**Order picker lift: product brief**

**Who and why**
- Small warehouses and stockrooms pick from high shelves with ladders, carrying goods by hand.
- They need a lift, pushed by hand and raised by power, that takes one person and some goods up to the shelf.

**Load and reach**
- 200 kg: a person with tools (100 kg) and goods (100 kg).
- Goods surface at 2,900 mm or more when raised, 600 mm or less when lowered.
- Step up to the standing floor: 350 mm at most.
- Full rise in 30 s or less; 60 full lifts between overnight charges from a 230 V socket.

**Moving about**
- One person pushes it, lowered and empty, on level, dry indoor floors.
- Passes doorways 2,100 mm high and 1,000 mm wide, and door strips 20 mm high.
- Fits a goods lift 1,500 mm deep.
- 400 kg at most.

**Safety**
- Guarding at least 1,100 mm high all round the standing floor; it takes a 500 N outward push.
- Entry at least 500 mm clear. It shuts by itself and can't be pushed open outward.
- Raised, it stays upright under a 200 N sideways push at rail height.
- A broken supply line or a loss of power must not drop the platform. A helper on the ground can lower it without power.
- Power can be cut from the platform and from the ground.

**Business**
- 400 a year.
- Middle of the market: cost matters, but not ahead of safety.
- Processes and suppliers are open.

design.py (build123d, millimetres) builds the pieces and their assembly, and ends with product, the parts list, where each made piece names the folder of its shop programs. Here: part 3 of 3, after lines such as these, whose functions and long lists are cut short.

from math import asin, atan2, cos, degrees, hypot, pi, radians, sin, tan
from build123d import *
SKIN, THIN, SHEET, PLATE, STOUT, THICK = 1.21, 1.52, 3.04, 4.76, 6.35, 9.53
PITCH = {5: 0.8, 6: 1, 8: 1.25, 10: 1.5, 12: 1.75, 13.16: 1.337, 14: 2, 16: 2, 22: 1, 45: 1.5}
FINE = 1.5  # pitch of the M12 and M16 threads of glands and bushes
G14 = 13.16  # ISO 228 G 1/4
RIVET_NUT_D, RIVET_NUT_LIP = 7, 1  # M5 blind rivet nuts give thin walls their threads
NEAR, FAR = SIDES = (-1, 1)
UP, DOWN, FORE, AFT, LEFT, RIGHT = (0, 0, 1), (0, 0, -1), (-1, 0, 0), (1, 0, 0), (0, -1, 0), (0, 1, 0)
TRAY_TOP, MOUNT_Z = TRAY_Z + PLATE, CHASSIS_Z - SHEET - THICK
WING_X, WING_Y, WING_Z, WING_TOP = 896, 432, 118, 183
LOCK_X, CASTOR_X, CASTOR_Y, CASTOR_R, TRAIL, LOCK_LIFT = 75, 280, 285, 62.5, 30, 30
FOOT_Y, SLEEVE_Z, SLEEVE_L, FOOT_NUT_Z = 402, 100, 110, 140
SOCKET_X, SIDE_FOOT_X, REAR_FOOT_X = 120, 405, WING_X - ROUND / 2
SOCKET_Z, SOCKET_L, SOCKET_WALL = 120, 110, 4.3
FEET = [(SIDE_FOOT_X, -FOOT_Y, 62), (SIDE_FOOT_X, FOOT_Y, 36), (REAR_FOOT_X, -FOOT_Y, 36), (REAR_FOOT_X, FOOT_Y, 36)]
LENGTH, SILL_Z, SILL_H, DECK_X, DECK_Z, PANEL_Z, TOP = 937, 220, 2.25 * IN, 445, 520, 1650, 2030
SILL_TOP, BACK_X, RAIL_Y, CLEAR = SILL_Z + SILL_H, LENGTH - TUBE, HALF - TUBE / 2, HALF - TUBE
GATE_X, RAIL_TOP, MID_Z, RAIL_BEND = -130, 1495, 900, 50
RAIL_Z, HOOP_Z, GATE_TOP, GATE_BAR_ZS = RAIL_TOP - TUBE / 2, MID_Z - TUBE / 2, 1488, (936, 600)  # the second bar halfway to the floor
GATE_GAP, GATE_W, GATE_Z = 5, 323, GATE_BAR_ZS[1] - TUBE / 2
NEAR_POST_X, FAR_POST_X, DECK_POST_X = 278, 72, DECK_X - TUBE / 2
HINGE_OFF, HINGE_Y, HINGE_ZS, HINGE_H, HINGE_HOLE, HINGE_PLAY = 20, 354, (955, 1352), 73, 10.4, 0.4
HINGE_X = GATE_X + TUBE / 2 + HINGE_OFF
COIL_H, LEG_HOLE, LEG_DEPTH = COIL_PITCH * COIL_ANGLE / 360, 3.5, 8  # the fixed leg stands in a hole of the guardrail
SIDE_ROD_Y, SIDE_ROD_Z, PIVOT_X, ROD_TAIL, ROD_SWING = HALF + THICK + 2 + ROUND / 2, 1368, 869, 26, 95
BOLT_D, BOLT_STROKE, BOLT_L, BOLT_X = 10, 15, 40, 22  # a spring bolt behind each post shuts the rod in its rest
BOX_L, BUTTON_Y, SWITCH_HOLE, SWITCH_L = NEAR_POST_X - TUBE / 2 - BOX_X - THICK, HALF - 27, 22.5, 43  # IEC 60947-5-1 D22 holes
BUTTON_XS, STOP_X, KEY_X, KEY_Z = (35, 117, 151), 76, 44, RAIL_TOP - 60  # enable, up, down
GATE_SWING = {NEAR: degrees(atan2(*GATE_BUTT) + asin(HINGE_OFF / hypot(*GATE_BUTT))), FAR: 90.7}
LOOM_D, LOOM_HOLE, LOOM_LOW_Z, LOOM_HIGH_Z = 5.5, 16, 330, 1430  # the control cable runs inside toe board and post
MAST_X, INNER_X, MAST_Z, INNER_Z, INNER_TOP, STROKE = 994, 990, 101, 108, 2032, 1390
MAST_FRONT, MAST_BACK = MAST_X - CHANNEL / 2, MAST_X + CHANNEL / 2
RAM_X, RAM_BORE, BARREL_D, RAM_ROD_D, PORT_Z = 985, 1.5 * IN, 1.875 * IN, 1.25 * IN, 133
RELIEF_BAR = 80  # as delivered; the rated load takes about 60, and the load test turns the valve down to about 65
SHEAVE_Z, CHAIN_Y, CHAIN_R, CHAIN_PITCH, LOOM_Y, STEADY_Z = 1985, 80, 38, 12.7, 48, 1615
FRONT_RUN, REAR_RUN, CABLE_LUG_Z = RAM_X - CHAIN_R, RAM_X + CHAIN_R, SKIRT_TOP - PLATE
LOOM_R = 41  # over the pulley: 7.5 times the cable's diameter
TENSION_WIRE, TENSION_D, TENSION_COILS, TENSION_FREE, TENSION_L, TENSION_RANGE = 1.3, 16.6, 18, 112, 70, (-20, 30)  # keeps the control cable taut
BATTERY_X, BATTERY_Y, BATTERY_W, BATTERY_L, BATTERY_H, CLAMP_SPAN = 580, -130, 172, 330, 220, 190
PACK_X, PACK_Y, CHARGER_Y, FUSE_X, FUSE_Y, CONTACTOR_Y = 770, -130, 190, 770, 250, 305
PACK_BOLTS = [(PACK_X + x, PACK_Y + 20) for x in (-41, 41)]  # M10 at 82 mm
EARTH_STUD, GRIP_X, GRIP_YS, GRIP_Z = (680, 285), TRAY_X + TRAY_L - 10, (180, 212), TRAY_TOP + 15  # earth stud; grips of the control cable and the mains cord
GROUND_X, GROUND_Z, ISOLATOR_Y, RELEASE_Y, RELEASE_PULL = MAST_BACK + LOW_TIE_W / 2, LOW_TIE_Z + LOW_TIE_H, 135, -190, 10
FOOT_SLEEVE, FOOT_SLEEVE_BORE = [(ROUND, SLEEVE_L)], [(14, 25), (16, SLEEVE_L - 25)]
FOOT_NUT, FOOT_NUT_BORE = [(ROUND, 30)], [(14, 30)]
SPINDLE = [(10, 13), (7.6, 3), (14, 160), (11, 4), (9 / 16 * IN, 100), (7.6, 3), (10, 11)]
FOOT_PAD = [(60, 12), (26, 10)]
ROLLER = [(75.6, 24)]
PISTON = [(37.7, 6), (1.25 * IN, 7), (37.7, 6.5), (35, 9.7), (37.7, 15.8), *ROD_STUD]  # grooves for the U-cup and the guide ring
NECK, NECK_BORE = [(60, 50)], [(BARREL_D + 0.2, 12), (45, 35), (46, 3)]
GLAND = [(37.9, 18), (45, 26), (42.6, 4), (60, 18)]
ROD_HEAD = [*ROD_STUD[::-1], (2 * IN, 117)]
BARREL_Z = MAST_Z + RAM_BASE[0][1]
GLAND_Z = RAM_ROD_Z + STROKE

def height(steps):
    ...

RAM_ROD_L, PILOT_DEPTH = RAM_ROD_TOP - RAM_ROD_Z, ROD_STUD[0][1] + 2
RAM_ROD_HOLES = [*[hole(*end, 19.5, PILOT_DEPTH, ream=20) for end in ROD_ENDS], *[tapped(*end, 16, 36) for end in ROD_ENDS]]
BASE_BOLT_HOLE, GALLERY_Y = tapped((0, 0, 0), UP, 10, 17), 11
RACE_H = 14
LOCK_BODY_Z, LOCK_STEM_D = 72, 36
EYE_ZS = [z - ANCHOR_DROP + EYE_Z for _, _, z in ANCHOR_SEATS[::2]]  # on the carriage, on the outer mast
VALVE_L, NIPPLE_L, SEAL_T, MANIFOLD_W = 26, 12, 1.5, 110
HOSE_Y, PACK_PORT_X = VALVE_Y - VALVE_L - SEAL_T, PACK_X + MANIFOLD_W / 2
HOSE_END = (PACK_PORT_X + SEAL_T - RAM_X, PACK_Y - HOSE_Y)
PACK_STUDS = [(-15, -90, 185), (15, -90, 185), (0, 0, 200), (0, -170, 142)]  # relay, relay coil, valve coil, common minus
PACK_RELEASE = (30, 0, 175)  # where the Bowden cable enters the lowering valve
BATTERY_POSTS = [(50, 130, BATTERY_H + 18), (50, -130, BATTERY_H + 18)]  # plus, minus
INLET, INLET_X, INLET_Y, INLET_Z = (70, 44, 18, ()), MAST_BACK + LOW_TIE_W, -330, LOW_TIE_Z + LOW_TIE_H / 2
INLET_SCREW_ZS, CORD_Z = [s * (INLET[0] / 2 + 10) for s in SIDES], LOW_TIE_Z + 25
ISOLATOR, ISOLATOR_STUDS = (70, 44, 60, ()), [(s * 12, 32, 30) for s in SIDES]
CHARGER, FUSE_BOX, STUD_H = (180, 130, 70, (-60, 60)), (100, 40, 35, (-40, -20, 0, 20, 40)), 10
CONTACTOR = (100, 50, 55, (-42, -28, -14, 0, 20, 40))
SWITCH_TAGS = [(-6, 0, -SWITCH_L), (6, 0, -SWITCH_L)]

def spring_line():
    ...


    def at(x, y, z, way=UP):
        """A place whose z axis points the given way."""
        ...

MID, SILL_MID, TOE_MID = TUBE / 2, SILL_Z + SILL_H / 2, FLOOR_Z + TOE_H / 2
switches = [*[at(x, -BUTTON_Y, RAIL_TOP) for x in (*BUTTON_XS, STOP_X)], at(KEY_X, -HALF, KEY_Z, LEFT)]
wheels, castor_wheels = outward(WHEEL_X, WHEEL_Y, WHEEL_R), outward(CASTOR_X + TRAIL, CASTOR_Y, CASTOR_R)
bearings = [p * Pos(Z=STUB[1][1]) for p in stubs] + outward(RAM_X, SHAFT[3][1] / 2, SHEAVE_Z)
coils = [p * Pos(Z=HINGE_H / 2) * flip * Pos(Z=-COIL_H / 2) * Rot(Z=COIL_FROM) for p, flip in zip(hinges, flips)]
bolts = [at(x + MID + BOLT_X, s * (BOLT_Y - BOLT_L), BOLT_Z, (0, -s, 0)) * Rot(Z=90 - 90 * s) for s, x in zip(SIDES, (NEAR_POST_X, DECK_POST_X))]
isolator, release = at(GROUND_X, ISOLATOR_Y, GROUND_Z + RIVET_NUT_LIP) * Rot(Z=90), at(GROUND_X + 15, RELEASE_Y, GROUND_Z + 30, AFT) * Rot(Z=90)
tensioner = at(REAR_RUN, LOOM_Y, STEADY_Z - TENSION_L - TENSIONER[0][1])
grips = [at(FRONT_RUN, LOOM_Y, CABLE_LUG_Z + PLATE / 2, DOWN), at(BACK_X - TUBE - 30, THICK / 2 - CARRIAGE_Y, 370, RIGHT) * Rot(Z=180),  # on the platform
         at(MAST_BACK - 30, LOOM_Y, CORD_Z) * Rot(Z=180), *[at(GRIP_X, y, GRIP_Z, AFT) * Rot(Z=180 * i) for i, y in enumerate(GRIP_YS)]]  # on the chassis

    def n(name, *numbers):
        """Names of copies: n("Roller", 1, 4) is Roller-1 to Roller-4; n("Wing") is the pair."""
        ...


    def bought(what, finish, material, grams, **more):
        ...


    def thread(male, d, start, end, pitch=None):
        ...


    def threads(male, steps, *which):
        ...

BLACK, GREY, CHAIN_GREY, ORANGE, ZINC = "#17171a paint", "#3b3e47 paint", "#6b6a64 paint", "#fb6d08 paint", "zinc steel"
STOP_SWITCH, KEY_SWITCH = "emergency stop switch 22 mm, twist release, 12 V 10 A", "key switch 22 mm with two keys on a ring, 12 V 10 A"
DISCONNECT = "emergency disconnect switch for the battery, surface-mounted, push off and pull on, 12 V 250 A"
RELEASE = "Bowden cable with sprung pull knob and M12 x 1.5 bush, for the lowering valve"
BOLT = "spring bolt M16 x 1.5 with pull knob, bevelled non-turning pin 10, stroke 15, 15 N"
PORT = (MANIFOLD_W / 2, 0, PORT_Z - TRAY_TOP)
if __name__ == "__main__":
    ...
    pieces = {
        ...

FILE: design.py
        "Hose": bought("hydraulic hose EN 857 1SC DN6, 225 bar, crimped swivel ends G1/4, one at 45 degrees", "black rubber", "rubber NBR", 160,
                       threads=[thread(True, G14, 0, (0, NIPPLE_L, 0)), thread(True, G14, (*HOSE_END, 0), (HOSE_END[0] - NIPPLE_L, HOSE_END[1], 0))]),
        "Power pack": bought("hydraulic power pack 12 V 1.6 kW, 5 l/min, 3 l tank, with starter relay, check, relief and flow valves, "
                             "and lowering valve with cable release", BLACK, "steel", 14000,
                             threads=[thread(False, G14, PORT, (PORT[0] - NIPPLE_L - 2, *PORT[1:])),
                                      *[thread(False, 10, *[(x - PACK_X, y - PACK_Y, z) for z in (0, 18)]) for x, y in PACK_BOLTS]]),
        "Battery": bought("lead-acid battery 12 V 120 Ah, group 31", "black plastic", "PP", 31000),
        "Charger": bought("battery charger 230 V to 12 V 15 A, sealed, with thermal cut-out, three-core cord and earth lead", "aluminium", "aluminium", 1800),
        "Charging inlet": bought("surface-mounted IEC 60320 C14 inlet with 4 A fuse and cord grip", "dark grey plastic", "PA6-GF30 V0", 60),
        "Fuse box": bought("fuse box 12 V with 200 A main, 20 A charging and 7.5 A control fuses", "black plastic", "PA6", 150),
        "Line contactor": bought("DC contactor 200 A, coil 12 V, normally open, with auxiliary contact 5 A", "black plastic", "PA6-GF30 V0", 400),
        "Isolator": bought(DISCONNECT, "black plastic", "PA6-GF30 V0", 350),
        "Isolator button": bought(DISCONNECT, "#c0282e plastic", "PA6", 12),
        "Release bush": bought(RELEASE, ZINC, "steel", 30, threads=[thread(True, 12, 0, -30, FINE)]),
        "Release knob": bought(RELEASE, "#c0282e plastic", "PA6", 15),
        "Bolt body": bought(BOLT, ZINC, "steel", 35, threads=[thread(True, 16, 0, -BOLT_L, FINE)]),
        "Bolt pin": bought(BOLT, "blackened steel", "steel", 45),
        "Rod clip": bought("tool clip for 25 mm tube, pulls out at 20 N", ZINC, "spring steel", 6, flexible=True),
        "Split pin": bought("split pin ISO 1234 2.5 x 20", ZINC, "steel", 0.8, set=True),
        "Pivot screw": bought("shoulder screw ISO 7379 10 x 30 M8", ZINC, "steel", 32, threads=[thread(True, 8, 0, -13)]),
        "Push button": bought("push button 22 mm, flush, 12 V 10 A", "black plastic", "PA6", 25, threads=[thread(True, 22, 0, -22)]),
        "Switch nut": bought("ring nut M22 x 1 for panel switches", "black plastic", "PA6", 2, threads=[thread(False, 22, 0, 6)]),
        "Riser grommet": bought("grommet 16 x 9, for 1.5 mm sheet", "black rubber", "rubber", 1),
        "Cord grommet": bought("grommet 16 x 9, for 2 mm sheet", "black rubber", "rubber", 1),
        "Rivet nut": bought("blind rivet nut M5, flat head, knurled, 7 x 12", ZINC, "steel", 2, threads=[thread(False, 5, -4, -11)]),
        "Shim": bought("shim rings DIN 988 10 x 16, stacked to suit", "steel", "steel", 1.5),
        "Sealing ring": bought("copper sealing ring for G1/4, 13.5 x 18 x 1.5", "copper", "copper", 1.5),
        "Earth washer": bought("serrated lock washer DIN 6798 A 6.4", ZINC, "spring steel", 0.4),
        "Post grommet": bought("push-in grommet 16 x 9", "black rubber", "rubber", 1),
        "Stop switch": bought(STOP_SWITCH, "chrome", "zinc", 50, threads=[thread(True, 22, 0, -22)]),
        "Stop button": bought(STOP_SWITCH, "#c0282e plastic", "PA6", 12),
        "Key switch": bought(KEY_SWITCH, "chrome", "zinc", 60, threads=[thread(True, 22, 0, -22)]),
        "Key": bought(KEY_SWITCH, "black plastic", "brass", 12),
        "Key ring": bought(KEY_SWITCH, "chrome", "spring steel", 2),
        "Spare key": bought(KEY_SWITCH, "#55555a plastic", "brass", 12),
        **{name: {"bought": size} for name, size in {
            "Mount screw": "ISO4762 M8x14", "Guard screw": "ISO7380 M6x8", "Stop screw": "ISO7380 M10x35", "Cap screw": "ISO7380 M6x20",
            "Head bolt": "ISO4017 M12x25", "Base bolt": "ISO4017 M10x20", "Set screw": "ISO4026 M8x12", "Anchor nut": "ISO4032 M12",
            "Clamp rod": "ROD M8x250", "Clamp nut": "ISO7040 M8", "Tray screw": "ISO7380 M6x16", "Tray nut": "ISO7040 M6", "Earth stud": "ISO4017 M6x16",
            "Screen screw": "ISO7380 M5x16", "Lid screw": "ISO7380 M5x12", "Inlet screw": "ISO7380 M5x16", "Stop nut": "ISO4032 M10",
            "E-clip": "DIN6799 8", "Pivot washer": "NYLON M10", "Pivot jam nut": "ISO4035 M8", "Cable gland": "GLAND M12",
            "Anchor lock nut": "ISO4035 M12", "Bolt nut": "ISO4035 M16x1.5", "Clip screw": "ISO7380 M5x8", "Deck screw": "ISO7380 M5x12",
            "Isolator screw": "ISO7380 M5x16", "Tensioner clip": "DIN6799 9"}.items()},
        "Guide ring": bought("split guide ring 38 x 9.5 x 1.5", "#6b4a2b plastic", "PTFE", 3, flexible=True),
        "Rod cap": bought("tube plug for 25.4 x 1.6 tube", "#fb6d08 plastic", "TPE", 5),
        "Rod guide ring": bought("split guide ring for a 31.75 rod, 9.5 x 1.5", "#6b4a2b plastic", "PTFE", 3, flexible=True),
        "Wiper": bought("rod wiper 1 1/4 x 1 1/2 in", "#2a62b0 plastic", "TPU", 2),
        "Piston seal": bought("hydraulic U-cup 1 1/4 x 1 1/2 x 1/4 in, polyurethane 92 Shore A, 350 bar", "#2a62b0 plastic", "TPU", 2),
    }
    for name, planned in {
        "Side spindle": threads(True, SPINDLE, 0, 2, 6), "Rear spindle": threads(True, SPINDLE, 0, 2, 6), "Foot pad": [thread(False, 10, 0, height(FOOT_PAD))],
        "Foot sleeve": threads(False, FOOT_SLEEVE_BORE, 0), "Foot nut": threads(False, FOOT_NUT_BORE, 0), "Neck": threads(False, NECK_BORE, 1),
        "Gland": threads(True, GLAND, 1), "Piston": threads(True, PISTON, 7), "Rod head": threads(True, ROD_HEAD, 0),
        "Piston rod": [thread(False, 16, *(h["at"][2] + h["along"][2] * z for z in (PILOT_DEPTH + 2, h["tap_depth"]))) for h in RAM_ROD_HOLES[2:]],
    }.items():
        pieces[name]["threads"] = planned

    def weld(one, *others):
        return [[one, other, "weld"] for other in others]

    def pairs(these, those, how="weld"):
        return [[a, b, how] for a, b in zip(these, those)]

    OUTER, INNER, UPRIGHTS, HOOPS, RODS, SKIRTS = ([f"Near {name}-1", f"Far {name}-1"]
                                                   for name in ("outer rail", "inner rail", "upright", "hoop", "side rod", "skirt"))
    # Threads that have no lock nut (pads, knobs, piston, rod head, screws) are set with thread locker, which is no join here
    joins = [  # all welds are MIG; sheet is stitched
        *[j for side in n("Side plate") for j in weld(side, *n("End plate"), "Top plate-1", "Tray-1", "Mast beam-1")],
        *weld("Top plate-1", "End plate-1", "Tray-1", *n("Mount pad")), *weld("Tray-1", *n("Battery stop"), *n("Cable lug", 4, 5)),
        *pairs(n("Side plate"), n("Wing")), *pairs(n("Wing"), n("Wing cheek")), *pairs(n("Wing"), n("Foot nut")),
        *pairs(n("Side plate") * 2, n("Sleeve lug", 1, 3)), *pairs(n("Sleeve lug", 1, 3), [*n("Foot sleeve"), "Pin socket-1"]),
        *[j for tie in ("Mast beam-1", "Low tie-1", "Top tie-1") for j in weld(tie, *OUTER)],
        *[j for name in ("Side plate", "Low strap", "Top strap", "Handle") for j in pairs(OUTER, n(name))],
        *weld("Low tie-1", *n("Low tie cap"), "Cable lug-3", "Cable lug-6"), *weld(OUTER[1], "Prop sleeve-1"), *pairs(n("Low tie cap"), n("Low strap")),
        *weld("Top tie-1", "Steady-1", *n("Top strap"), *n("Handle")), *weld("Crossbar-1", *n("Handle")),
        *weld("Foot tie-1", *INNER), *weld("Head tie-1", *INNER), *pairs(INNER * 2 + n("Carriage plate") * 2, n("Stub", 1, 8)),
        *weld("Barrel-1", "Ram base-1", "Neck-1"),
        *[j for sill in n("Side sill") for j in weld(sill, "Front sill-1", *n("Cross sill", 1, 3), "Floor-1")],
        *[j for upright in UPRIGHTS for j in weld(upright, "Top bar-1", *n("Back rail"), "Back panel-1")],
        *pairs(UPRIGHTS, n("Side sill")), *pairs(UPRIGHTS, n("Pivot lug")), *pairs(UPRIGHTS, n("Clip lug")),
        *weld("Cross sill-3", *n("Anchor lug")), *pairs(["Back rail-1", "Carriage plate-1"], n("Cable lug")),
        *[j for arm in n("Carriage plate") for j in weld(arm, "Cross sill-3", "Back rail-1", *n("Deck bearer", 1, 3), "Riser-1")],
        *weld("Riser-1", "Cross sill-2", "Deck bearer-1", *SKIRTS), *pairs(SKIRTS, n("Side sill")), *pairs(SKIRTS, UPRIGHTS), *weld("Back panel-1", *n("Back rail")),
        *weld("Floor-1", "Front sill-1", *n("Cross sill"), "Near toe board-1", "Far toe board-1", *n("Far post")),
        *weld("Near toe board-1", "Toe cap-1", "Near post-1", "Deck post-1", "Knob stud-3", "Riser-1"),
        *weld("Near post-1", "Post cap-1", "Near mid rail-1", *n("Short rail"), "Rod rest-1", "Bolt lug-1", "Control box-1"),
        *weld("Deck post-1", "Post cap-3", *n("Short rail"), "Riser-1"),
        *weld("Far post-1", "Post cap-2", "Far hoop-1", *n("Far rail"), "Far toe board-1"),
        *weld("Far post-2", "Post cap-4", *n("Far rail"), "Far toe board-1", "Rod rest-2", "Bolt lug-2", "Riser-1"),
        *weld("Box end-1", "Control box-1", "Near hoop-1", "Gusset-1"), *weld("Control box-1", "Box cheek-1"),
        *weld("Near hoop-1", "Gusset-1", "Near mid rail-1", *n("Gate stop"), *n("Post lug", 1, 4)),
        *weld("Far hoop-1", *n("Gate stop", 3, 4), *n("Post lug", 5, 8)),
        *weld("Gate frame-1", *n("Gate bar"), *n("Gate lug")), *weld("Gate frame-2", *n("Gate bar", 3, 4), *n("Gate lug", 3, 4)), *pairs(RODS, n("Knob stud")),
        ["Post grommet-1", "Near post-1", "press"], *pairs(n("Rod cap"), RODS, "press"),  # they hold by ribs, drawn smooth
        *pairs(n("Rivet nut", 1, 12), ["Low tie-1"] * 2 + ["Top bar-1"] * 2 + UPRIGHTS + ["Control box-1"] * 2 + ["Low tie-1"] * 2 + ["Far skirt-1"] * 2, "crimp"),
        *pairs(n("Inner ring", 1, 10), n("Stub", 1, 8) + ["Shaft-1"] * 2, "press"),
        *pairs(n("Outer ring", 1, 10), n("Roller", 1, 8) + n("Sheave"), "press"),
        *pairs(["Key-1", "Spare key-1"], ["Key ring-1"] * 2, "linked"),
        *pairs(n("End link", 1, 4), n("Anchor", 1, 4), "linked"),  # by the link's pin through the eye; its cotters aren't drawn
    ]

    def put(way, *copies, travel=2200):
        """One step; way is a direction, or a list of moves from the place outward."""
        return [{"put": list(copies), **({"path": way} if isinstance(way, list) else {"from": way, "travel": travel})}]

    def each(way, *copies):
        return [step for copy in copies for step in put(way, copy)]

    def from_sides(*names, first=1):
        return [step for name in names for i, way in enumerate((LEFT, RIGHT)) for step in put(way, f"{name}-{first + i}")]

    def group(name, way, steps, travel=2200):
        return [{"group": name, "steps": steps}, *put(way, "@" + name, travel=travel)]

    def on_bearing(i, wheel, travel=2200):
        """The bearing goes into its roller or sheave, and both onto the journal."""
        way = LEFT if i % 2 else RIGHT
        steps = put(way, wheel) + put(way, f"Outer ring-{i}", f"Inner ring-{i}") + put(way, f"Bore circlip-{i}")
        return group(f"bearing {i}", way, steps, travel) + put(way, f"Circlip-{i}", travel=travel)

    def rollers(first):
        return [step for i in range(first, first + 4) for step in on_bearing(i, f"Roller-{i}") + each(LEFT if i % 2 else RIGHT, f"Shim-{i}", f"Side pad-{i}")]

    def gate(i):
        return [f"Gate frame-{i}", *n("Gate bar", 2 * i - 1, 2 * i), *n("Gate lug", 2 * i - 1, 2 * i)]

    def copies_in(steps):
        return [c for step in steps for c in (copies_in(step["steps"]) if "group" in step else step["put"]) if c[0] != "@"]

    chassis_welding = (
        each(UP, "Top plate-1", "End plate-1") + put(DOWN, *n("Mount pad")) + put(DOWN, "Tray-1") + put(UP, *n("Battery stop"), *n("Cable lug", 4, 5))
        + from_sides("Side plate") + each(UP, "Mast beam-1", *OUTER, "End plate-2") + each(AFT, "Low tie-1", "Top tie-1") + put(FORE, "Steady-1", "Cable lug-3")
        + from_sides("Low tie cap", "Low strap", "Top strap", "Wing", "Wing cheek", "Foot nut", "Sleeve lug", "Foot sleeve")
        + each(LEFT, "Sleeve lug-3", "Pin socket-1") + put(RIGHT, "Prop sleeve-1") + each(AFT, "Cable lug-6", *n("Handle"), "Crossbar-1"))
    running_gear = (
        [step for i in (1, 2) for unit in (("Rear wheel", "Rear tyre"), ("Floor lock body", "Floor lock foot"),
                                           ("Castor plate", "Castor fork", "Castor axle", "Castor wheel", "Castor tyre"))
         for step in put(DOWN, *[f"{name}-{i}" for name in unit])]
        + put(DOWN, *n("Mount screw", 1, 16)) + from_sides("Axle") + put(RIGHT, "Circlip-11", travel=30) + put(LEFT, "Circlip-12", travel=30)
        + put(UP, *n("Side spindle"), *n("Rear spindle")) + put(DOWN, *n("Foot pad", 1, 4)) + put(UP, *n("Knob", 1, 4)) + each(UP, "Stop pin-1", "Knob-8"))
    inner_mast = (put(UP, INNER[0]) + put(AFT, "Head tie-1") + each(FORE, INNER[1], "Foot tie-1") + from_sides("Stub") + from_sides("Stub", first=3) + rollers(1))

    gland = put(UP, "Gland-1") + each(UP, "Rod guide ring-1", "Wiper-1")
    piston = put(UP, "Piston-1") + each(DOWN, "Guide ring-1", "Piston seal-1")
    ram_rod = put(UP, "Piston rod-1") + group("gland", DOWN, gland) + group("piston", DOWN, piston) + put(UP, "Rod head-1")  # the rod is held by a tommy bar
    ram = each(UP, "Ram base-1", "Barrel-1", "Neck-1") + group("ram rod", UP, ram_rod)
    power = (
        each([(0, -20, 0), (-200, 0, 0), (0, 0, 2200)], "Sealing ring-1", "Burst valve-1", "Sealing ring-2") + each(UP, "Power pack-1", "Sealing ring-3")
        + put(DOWN, *n("Base bolt", 1, 3)) + [{"put": ["Hose-1"], "in_place": "threaded"}]  # bent into place, and its swivel ends screwed in
        + put(UP, "Battery-1", "Charger-1", "Fuse box-1", "Line contactor-1", *n("Clamp rod")) + put(UP, "Battery clamp-1") + put(UP, *n("Clamp nut"), *n("Tray screw", 1, 6))
        + put(DOWN, *n("Clamp nut", 3, 4), *n("Tray nut", 1, 6), "Earth stud-1") + each(UP, "Earth washer-1", "Tray nut-7")
        + put(AFT, "Charging inlet-1") + put(AFT, *n("Inlet screw")) + put(AFT, "Isolator-1", "Isolator button-1") + put(UP, *n("Isolator screw"), travel=30)
        + put(AFT, "Release bush-1", "Release knob-1"))
    cable_ways = (put(UP, "Cable gland-3", *n("Rivet nut", 9, 10), travel=30) + put(AFT, *n("Cable gland", 4, 5), "Cord grommet-1", *n("Rivet nut"), travel=30)
                  + put(FORE, "Cord grommet-2", travel=30))
    tensioning = (group("tensioner", DOWN, each(UP, "Tensioner-1", "Tension spring-1") + put(DOWN, "Cable gland-6"), 60) + put(FORE, "Tensioner clip-1", travel=20))

    def anchors_in(first):
        return [step for i in (first, first + 1)
                for step in group(f"anchor {i}", UP, each(DOWN, f"Anchor-{i}", f"Anchor nut-{i}"), 60) + put(DOWN, f"Anchor nut-{i + 4}", travel=40)
                + put(DOWN, f"Anchor lock nut-{i}", travel=40) + put(LEFT, f"Split pin-{i}", travel=25)]

    platform = (
        each(UP, "Side sill-1", *n("Cross sill", 1, 3), "Side sill-2", "Front sill-1", *UPRIGHTS, *n("Carriage plate"), *n("Deck bearer", 1, 3), *n("Back rail"), "Top bar-1")
        + put(DOWN, *n("Anchor lug")) + put(AFT, "Cable lug-1") + put(FORE, "Cable lug-2")
        + put(LEFT, "Stub-5", "Stub-7") + put(RIGHT, "Stub-6", "Stub-8") + each(FORE, *SKIRTS, "Riser-1", *n("Pivot lug"), "Back panel-1")
        + each(UP, "Floor-1", "Near toe board-1", "Toe cap-1", "Near post-1", "Deck post-1", "Far post-2", "Far toe board-1", "Far post-1",
               *n("Far rail"), *n("Short rail"), "Near mid rail-1", *HOOPS, *n("Post cap", 1, 4))
        + put(FORE, *n("Gate stop", 1, 4)) + put(LEFT, *n("Post lug", 1, 4)) + put(RIGHT, *n("Post lug", 5, 8)) + from_sides("Rod rest", "Bolt lug", "Clip lug")
        + each(LEFT, "Control box-1", "Box end-1", "Gusset-1", "Knob stud-3") + put(RIGHT, "Box cheek-1", travel=50) + put(LEFT, "Knob-7") + rollers(5) + anchors_in(1)
        + put(RIGHT, *n("Rivet nut", 11, 12), travel=30)
        + put(FORE, *n("Rivet nut", 3, 6), travel=30) + put(DOWN, *n("Rivet nut", 7, 8), travel=30) + put(RIGHT, "Cable gland-2", travel=30)
        + put(AFT, "Riser grommet-1", travel=20) + put(FORE, "Post grommet-1", travel=20) + put(DOWN, "Cable gland-1", travel=30))
    crosshead = (put(RIGHT, "Shaft-1", travel=130) + put(FORE, "Set screw-1", travel=20) + put(RIGHT, "Pulley-1", travel=90)
                 + on_bearing(9, "Sheave-1", 50) + on_bearing(10, "Sheave-2", 50))
    mast_cap = put(UP, "Mast cap-1") + put(UP, "Head bolt-1", *n("Cap screw", 1, 4))
    fittings = (
        [step for i, s in enumerate(SIDES, 1) for step in group(f"gate {i}", [(100, 0, 0), (0, -100 * s, 0), (0, 0, 1500)], each(AFT, *gate(i)))]
        + put([(LEG_DEPTH + 2, 0, 0), (0, -200, 0)], *n("Gate spring")) + put([(LEG_DEPTH + 2, 0, 0), (0, 200, 0)], *n("Gate spring", 3, 4))
        + put(UP, "Hinge pin-1", "Hinge pin-3", travel=100)
        + put(DOWN, "Hinge pin-2", "Hinge pin-4", travel=100) + put(LEFT, *n("E-clip", 1, 4), travel=20)
        + put([(0, 0, 60), (0, 900, 0)], "Deck-1") + put(RIGHT, *n("Deck screw"), travel=30)
        + from_sides("Pivot washer") + group("near rod", UP, each(FORE, RODS[0], "Knob stud-1", "Knob-5") + put(AFT, "Rod cap-1"))
        + group("far rod", UP, each(FORE, RODS[1], "Knob stud-2", "Knob-6") + put(AFT, "Rod cap-2"))
        + from_sides("Pivot washer", first=3) + from_sides("Pivot screw") + put(RIGHT, "Pivot jam nut-1", travel=30) + put(LEFT, "Pivot jam nut-2", travel=30)
        + [step for i, way, back in ((1, RIGHT, LEFT), (2, LEFT, RIGHT))
           for step in group(f"bolt {i}", way, put(way, f"Bolt body-{i}", f"Bolt pin-{i}") + put(back, f"Bolt nut-{i}"), 80)]
        + put(FORE, *n("Rod clip"), travel=50) + put((-sin(radians(ROD_SWING)), 0, -cos(radians(ROD_SWING))), *n("Clip screw"), travel=50)
        + put(UP, *n("Push button", 1, 3)) + put(UP, "Stop switch-1", "Stop button-1") + put([(0, 0, -SWITCH_L), (0, 200, 0), (0, 0, 800)], *n("Switch nut", 1, 4))
        + put(LEFT, "Key switch-1", "Key-1", "Key ring-1", "Spare key-1") + put(RIGHT, "Switch nut-5", travel=60)
        + put(RIGHT, "Box lid-1", travel=50) + put([(0, 0, -30), (0, 200, 0), (0, 0, 800)], *n("Lid screw"))
        + put(FORE, "Screen-1") + put(FORE, *n("Screen screw", 1, 4)))
    order = (chassis_welding + running_gear + cable_ways + group("inner mast", UP, inner_mast) + put(UP, *n("Stop nut")) + from_sides("Stop screw") + anchors_in(3)
             + tensioning + group("ram", UP, ram) + power + group("platform", UP, platform) + crosshead
             + [{"put": n("Chain"), "in_place": "threaded"}, {"put": n("End link", 1, 4), "in_place": "opened"}]  # the links come apart at their pins
             + mast_cap + fittings + put(LEFT, "Guard-1") + put(AFT, *n("Guard screw", 1, 6), travel=30))

    bodies, joints = {}, []

    def joint(name, kind, on, copies, point, axis, **more):
        bodies[name] = copies
        joints.append({"name": name, "type": kind, "on": on, "moves": name, "at": tuple(point), "axis": axis, **more})

    joint("mast", "slide", "frame", copies_in(inner_mast + piston + crosshead + mast_cap) + ["Piston rod-1", "Rod head-1", *n("Chain")],
          (RAM_X, 0, GLAND_Z), UP, range=[0, STROKE],
          holds_by="load")  # oil, trapped by the pack's check and lowering valves
    joint("platform", "slide", "mast", copies_in(platform + fittings) + n("End link"), (INNER_X, 0, DECK_Z), UP, range=[0, STROKE])
    for i, (wheel, place) in enumerate(zip(n("Roller", 1, 8) + n("Sheave"), bearings), 1):
        joint(wheel.lower().replace("-", " "), "hinge", "platform" if 5 <= i <= 8 else "mast", [wheel, f"Outer ring-{i}", f"Bore circlip-{i}"], place.position, RIGHT)
    joint("pulley", "hinge", "mast", ["Pulley-1"], (RAM_X, LOOM_Y, SHEAVE_Z), RIGHT)
    joint("tensioner", "slide", "frame", ["Tensioner-1", "Tensioner clip-1", "Cable gland-6"], (REAR_RUN, LOOM_Y, STEADY_Z), UP, range=TENSION_RANGE,
          holds_by="load")  # the control cable holds it against its spring
    for i, s, side in ((1, NEAR, "near"), (2, FAR, "far")):
        joint(f"{side} wheel", "hinge", "frame", [f"Rear wheel-{i}", f"Rear tyre-{i}"], wheels[i - 1].position, RIGHT)
        joint(f"{side} swivel", "hinge", "frame", [f"Castor fork-{i}", f"Castor axle-{i}"], (CASTOR_X, s * CASTOR_Y, MOUNT_Z - RACE_H), UP)
        joint(f"{side} castor", "hinge", f"{side} swivel", [f"Castor wheel-{i}", f"Castor tyre-{i}"], castor_wheels[i - 1].position, RIGHT)
        joint(f"{side} lock", "slide", "frame", [f"Floor lock foot-{i}"], (LOCK_X, s * CASTOR_Y, LOCK_BODY_Z), UP, range=[0, LOCK_LIFT],
              holds_by=[f"Floor lock body-{i}", f"Floor lock foot-{i}"])
        joint(f"{side} gate", "hinge", "platform", gate(i), (HINGE_X, s * HINGE_Y, HINGE_ZS[0]), (0, 0, s), range=[0, GATE_SWING[s]])
        joint(f"{side} bolt", "slide", "platform", [f"Bolt pin-{i}"], bolts[i - 1].position, (0, -s, 0), range=[0, BOLT_STROKE], holds_by=[f"Bolt body-{i}", f"Bolt pin-{i}"])
        joint(f"{side} rod", "hinge", "platform", [RODS[i - 1], f"Knob stud-{i}", f"Knob-{i + 4}", f"Rod cap-{i}"], (PIVOT_X, s * SIDE_ROD_Y, SIDE_ROD_Z), RIGHT,
              range=[0, ROD_SWING], after={f"{side} bolt": BOLT_STROKE}, holds_by="hand")
    for i, (screw, (x, y, z), ceiling) in enumerate(zip(n("Side spindle") + n("Rear spindle"), FEET, (SLEEVE_Z, SLEEVE_Z, WING_Z, WING_Z)), 1):
        joint(f"foot {i}", "screw", "frame", [screw, f"Foot pad-{i}", f"Knob-{i}"], (x, y, FOOT_NUT_Z), DOWN, pitch=PITCH[14],
              range=[360 * down / PITCH[14] for down in (z + height(FOOT_PAD) - ceiling, z)])  # from the chassis to the floor; pad and plain shank keep it captive
    joint("stop pin", "slide", "frame", ["Stop pin-1", "Knob-8"], (SOCKET_X, -FOOT_Y, SOCKET_Z), UP, range=[0, SOCKET_L], comes_out=True, after={"mast": 400}, holds_by="hand")
    joint("stop button", "slide", "platform", ["Stop button-1"], (STOP_X, -BUTTON_Y, RAIL_TOP), DOWN, range=[0, 4], holds_by=["Stop switch-1", "Stop button-1"])
    joint("isolator", "slide", "frame", ["Isolator button-1"], isolator.position, DOWN, range=[0, 4], holds_by=["Isolator-1", "Isolator button-1"])
    joint("release", "slide", "frame", ["Release knob-1"], release.position, AFT, range=[0, RELEASE_PULL], holds_by=["Release bush-1", "Release knob-1"])
    for carrier in ("mast", "platform"):  # less what moves on them
        bodies[carrier] = [c for c in bodies[carrier] if not any(c in v for k, v in bodies.items() if k != carrier)]

    def over_the_top(y, r, front_z):
        return [["mast", (RAM_X + r, y, SHEAVE_Z), UP], ["mast", (RAM_X, y, SHEAVE_Z + r), FORE],
                ["mast", (RAM_X - r, y, SHEAVE_Z), DOWN], ["platform", (FRONT_RUN, y, front_z), DOWN]]

    def run(body, *points):
        return [[body, tuple(point), tuple(way)] for point, way in points]

    def lead(d, colour, body, start, end, *via):
        """A wire between two terminals, each a place whose z axis points out of the terminal."""  # lugs and their insulating boots aren't drawn
        return {"d": d, "finish": f"{colour} rubber", "through": run(body, (start.position, start.z_axis.direction), *via, (end.position, -end.z_axis.direction))}

    def gripped(i, way):
        """Straight through a cable gland."""
        return [((grips[i] * Pos(Z=9)).position + Vector(way) * 16 * s, way) for s in SIDES]

    def under_the_mast(y):
        """From the tray, below the path of the foot tie, and up the low tie."""
        return [((GRIP_X, y, 180), DOWN), ((GRIP_X + 60, y, MAST_Z + 12), AFT), ((RAM_X - 10, y, MAST_Z + 6), AFT), ((MAST_BACK - 7, y, 170), UP)]

    def studs_of(case, y):
        return [at(FUSE_X + x, y, TRAY_TOP + case[2] + STUD_H) for x in case[3]]

    plus, minus = (at(BATTERY_X, BATTERY_Y, TRAY_TOP) * Pos(p) for p in BATTERY_POSTS)
    relay, relay_coil, valve_coil, pack_minus = (at(PACK_X, PACK_Y, TRAY_TOP) * Pos(p) for p in PACK_STUDS)
    fuse_charge, fuse_in, fuse_out, control_in, control_out = studs_of(FUSE_BOX, FUSE_Y)
    line_minus, line_coil, aux_out, aux_in, line_out, line_in = studs_of(CONTACTOR, CONTACTOR_Y)
    isolator_in, isolator_out = (isolator * Pos(p) * Rot(X=180) for p in ISOLATOR_STUDS)
    charger_minus, charger_plus = (at(BATTERY_X, CHARGER_Y + y, TRAY_TOP + CHARGER[2] + STUD_H) for y in CHARGER[3])
    charger_mains, charger_earth = (at(BATTERY_X + CHARGER[1] / 2, GRIP_YS[1] + y, GRIP_Z, AFT) for y in (0, 35))
    enable, up, down, stop, key = ([p * Pos(tag) * Rot(Y=90 * s) for s, tag in zip(SIDES, SWITCH_TAGS)] for p in switches)
    loom_low, loom_high = at(*gripped(3, FORE)[1][0], FORE), at(NEAR_POST_X - 60, -RAIL_Y, LOOM_HIGH_Z, FORE)
    cables = [
        *[{"d": 8, "finish": CHAIN_GREY, "through": [  # the chains' runs
            *run("frame", ((REAR_RUN, s * CHAIN_Y, EYE_ZS[1] + CHAIN_PITCH), UP)), *over_the_top(s * CHAIN_Y, CHAIN_R, EYE_ZS[0] + CHAIN_PITCH)]} for s in SIDES],
        {"d": LOOM_D, "finish": "black rubber", "through": [  # control cable, four cores, made for running over pulleys
            *run("frame", *gripped(3, AFT), ((FRONT_RUN, 160, GRIP_Z), (0.8, -0.6, 0)), *gripped(2, UP), ((REAR_RUN, LOOM_Y, 1200), UP),
                 ((REAR_RUN, LOOM_Y + 100, 1340), UP)),  # its slack
            *run("tensioner", ((REAR_RUN, LOOM_Y, tensioner.position.Z - 40), UP), ((REAR_RUN, LOOM_Y, STEADY_Z + 40), UP)),
            *over_the_top(LOOM_Y, LOOM_R, CABLE_LUG_Z + 20),
            *run("platform", ((FRONT_RUN, LOOM_Y, CABLE_LUG_Z - 40), DOWN), ((BACK_X, 0, 400), (-0.6, -0.8, 0)), *gripped(1, LEFT),
                 ((DECK_X + 200, -RAIL_Y, LOOM_LOW_Z), FORE), ((NEAR_POST_X + 40, -RAIL_Y, LOOM_LOW_Z), FORE), ((NEAR_POST_X, -RAIL_Y, LOOM_LOW_Z + 40), UP),
                 ((NEAR_POST_X + 6, -RAIL_Y, LOOM_HIGH_Z - 18), UP), ((NEAR_POST_X - 11, -RAIL_Y, LOOM_HIGH_Z), FORE), (loom_high.position, FORE))]},
        lead(LOOM_D, "black", "frame", at(INLET_X + RIVET_NUT_LIP, INLET_Y, INLET_Z, FORE), charger_mains,  # mains cord
             ((INLET_X - 28, INLET_Y + 30, INLET_Z), RIGHT), ((MAST_BACK + 32, GRIP_YS[1] - 30, CORD_Z), RIGHT), ((MAST_BACK, GRIP_YS[1], CORD_Z), FORE),
             ((MAST_FRONT + 15, GRIP_YS[1], GRIP_Z), FORE), *gripped(4, FORE)),
        lead(3, "green", "frame", charger_earth, at(*EARTH_STUD, TRAY_TOP + 9, LEFT)),
        # Motor: battery, main fuse, isolator, line contactor, starter relay
        lead(10, "red", "frame", plus, fuse_in, ((690, 120, 340), (0.4, 0.8, -0.45))),
        lead(10, "red", "frame", fuse_out, isolator_in, ((830, 175, 265), (0.6, -0.8, 0)), *under_the_mast(isolator_in.position.Y)),
        lead(10, "red", "frame", line_in, isolator_out, ((835, 230, 235), (0.3, -0.95, 0)), *under_the_mast(isolator_out.position.Y)),
        lead(10, "red", "frame", line_out, relay, ((750, 130, 310), LEFT)), lead(10, "black", "frame", pack_minus, minus, ((690, -280, 380), FORE)),
        lead(4, "red", "frame", charger_plus, fuse_charge), lead(4, "black", "frame", charger_minus, minus, ((590, 40, 360), LEFT)),
        # The four cores: fused feed, line contactor, up, and down by way of the contactor's auxiliary contact
        lead(2.5, "red", "frame", line_in, control_in), lead(2.5, "black", "frame", control_out, loom_low, ((815, 205, 165), (0, -0.6, -0.8))),
        *[lead(2.5, "black", "frame", stud, loom_low, ((stud.position.X, 260, 205), LEFT), ((790, 190, 150), (0.6, 0, -0.8))) for stud in (line_coil, aux_in)],
        lead(2.5, "black", "frame", relay_coil, loom_low, ((810, -60, 310), RIGHT), ((810, 140, 290), RIGHT), ((825, GRIP_YS[0], 170), DOWN)),
        lead(2.5, "black", "frame", aux_out, valve_coil, ((730, 130, 320), LEFT)), lead(2.5, "black", "frame", line_minus, charger_minus, ((660, 220, 240), (-0.6, -0.8, 0))),
        *[lead(2, "black", "platform", *wire) for wire in (  # key and emergency stop in series close the line contactor, and feed up and down by way of enable
            (loom_high, key[1]), (key[0], stop[1], ((STOP_X, -BUTTON_Y - 14, KEY_Z - 20), AFT)), (stop[0], enable[1]),
            (enable[0], up[0], ((STOP_X, -BUTTON_Y + 14, KEY_Z + 20), AFT)), (up[0], down[0], ((BUTTON_XS[1], -BUTTON_Y, KEY_Z + 8), AFT)),
            (stop[0], loom_high, ((STOP_X, -BUTTON_Y + 14, KEY_Z), AFT)), (up[1], loom_high, ((BUTTON_XS[2], -BUTTON_Y, KEY_Z + 2), AFT)), (down[1], loom_high))],
        lead(5, "black", "frame", release * Pos(Z=PLATE / 2 - 30) * Rot(X=180), at(PACK_X, PACK_Y, TRAY_TOP) * Pos(PACK_RELEASE) * Rot(Y=90),  # emergency lowering
             ((MAST_X, RELEASE_Y, 305), DOWN), ((MAST_X, RELEASE_Y, 180), DOWN), ((BACK_X + 20, RELEASE_Y, MAST_Z + 20), FORE), ((GRIP_X, RELEASE_Y, 190), UP)),
    ]

    def spring_tips(i):
        line = spring_line()
        return {"copy": f"Gate spring-{i + 1}", "from": ["platform", tuple((coils[i] * Pos(line @ 0)).position)],
                "to": [("near gate", "far gate")[i // 2], tuple((coils[i] * Pos(line @ 1)).position)]}

    idlers = {**dict.fromkeys(("sheave 1", "sheave 2", "pulley"), CHAIN_R), **{f"roller {i + 1}": ROLLER[0][0] / 2 * (1, -1)[i // 2 % 2] for i in range(8)}}

    product = {
        "name": "Semi-electric order picker",
        "yearly": 400,
        "pieces": pieces,
        "bodies": {"frame": [], **bodies},
        "joins": joins,
        "joints": joints,
        "stops": [{"joint": "mast", "at": 0, "between": ["Piston-1", "Ram base-1"]}, {"joint": "mast", "at": STROKE, "between": ["Piston-1", "Gland-1"]},
                  *[{"joint": f"{side} {name}", "at": end, "between": pair} for i, side in enumerate(("near", "far")) for name, end, pair in (
                      ("rod", 0, [RODS[i], f"Rod rest-{i + 1}"]), ("rod", ROD_SWING, [RODS[i], f"Clip screw-{i + 1}"]),
                      ("gate", 0, [f"Gate frame-{i + 1}", f"Gate stop-{2 * i + 2}"]))],
                  {"joint": "near gate", "at": GATE_SWING[NEAR], "between": ["Gate frame-1", "Box end-1"]},
                  *[{"joint": "tensioner", "at": end, "between": [copy, "Steady-1"]} for end, copy in zip(TENSION_RANGE, ("Tensioner clip-1", "Tensioner-1"))]],
        "couples": [{"follows": "platform", "drive": "mast", "ratio": 1, "cable": True}],  # the chains: the platform climbs the mast as far as the mast rises
        "springs": [*[spring_tips(i) for i in range(4)],
                    {"copy": "Tension spring-1", "from": ["tensioner", (REAR_RUN, LOOM_Y, STEADY_Z - TENSION_L)], "to": ["frame", (REAR_RUN, LOOM_Y, STEADY_Z)]}],
        "cables": cables,
        "order": order,
        "show": [{"move": {"near bolt": BOLT_STROKE}, "seconds": 0.2}, {"move": {"near gate": 80, "far gate": 80, "near rod": 70}, "seconds": 0.8},
                 {"move": {"near gate": 0, "far gate": 0, "near rod": 0}, "seconds": 0.8}, {"move": {"near bolt": 0}, "seconds": 0.2},
                 *[{"move": {"mast": lift, **{name: degrees(lift / r) for name, r in idlers.items()}}, "seconds": 2.2} for lift in (STROKE, 0)]],
        "spec": {"size": [1350, 870, 2040], "grams": 328000, "volts": 12, "watts": 1600,
                 "work": [{"drive": "mast", "by": "fluid", "out": "platform", "travel": STROKE, "newtons": 2000, "rated": round(RELIEF_BAR / 10 * pi * RAM_BORE ** 2 / 4)}],
                 "loads": [{"in": "Barrel-1", "bar": RELIEF_BAR},
                           {"on": "Near post-1", "newtons": 500, "way": LEFT, "at": (NEAR_POST_X, -CLEAR, RAIL_Z)},  # a person who leans out
                           {"on": "Gate frame-1", "newtons": 500, "way": FORE, "at": (GATE_X + MID, -GATE_GAP - MID, GATE_TOP - MID - RAIL_BEND)}],
                 "flows": [{"of": "oil", "bar": RELIEF_BAR, "bore": 5, "in": (PACK_PORT_X, PACK_Y, PORT_Z), "out": (RAM_X, GALLERY_Y, BARREL_Z)}]},
        # For level floors: lowered it stands at 20 degrees, fully raised with its load at 8
        "carries": [{"on": ["Floor-1"], "newtons": 1000}, {"on": ["Deck-1"], "newtons": 1000}],
    }
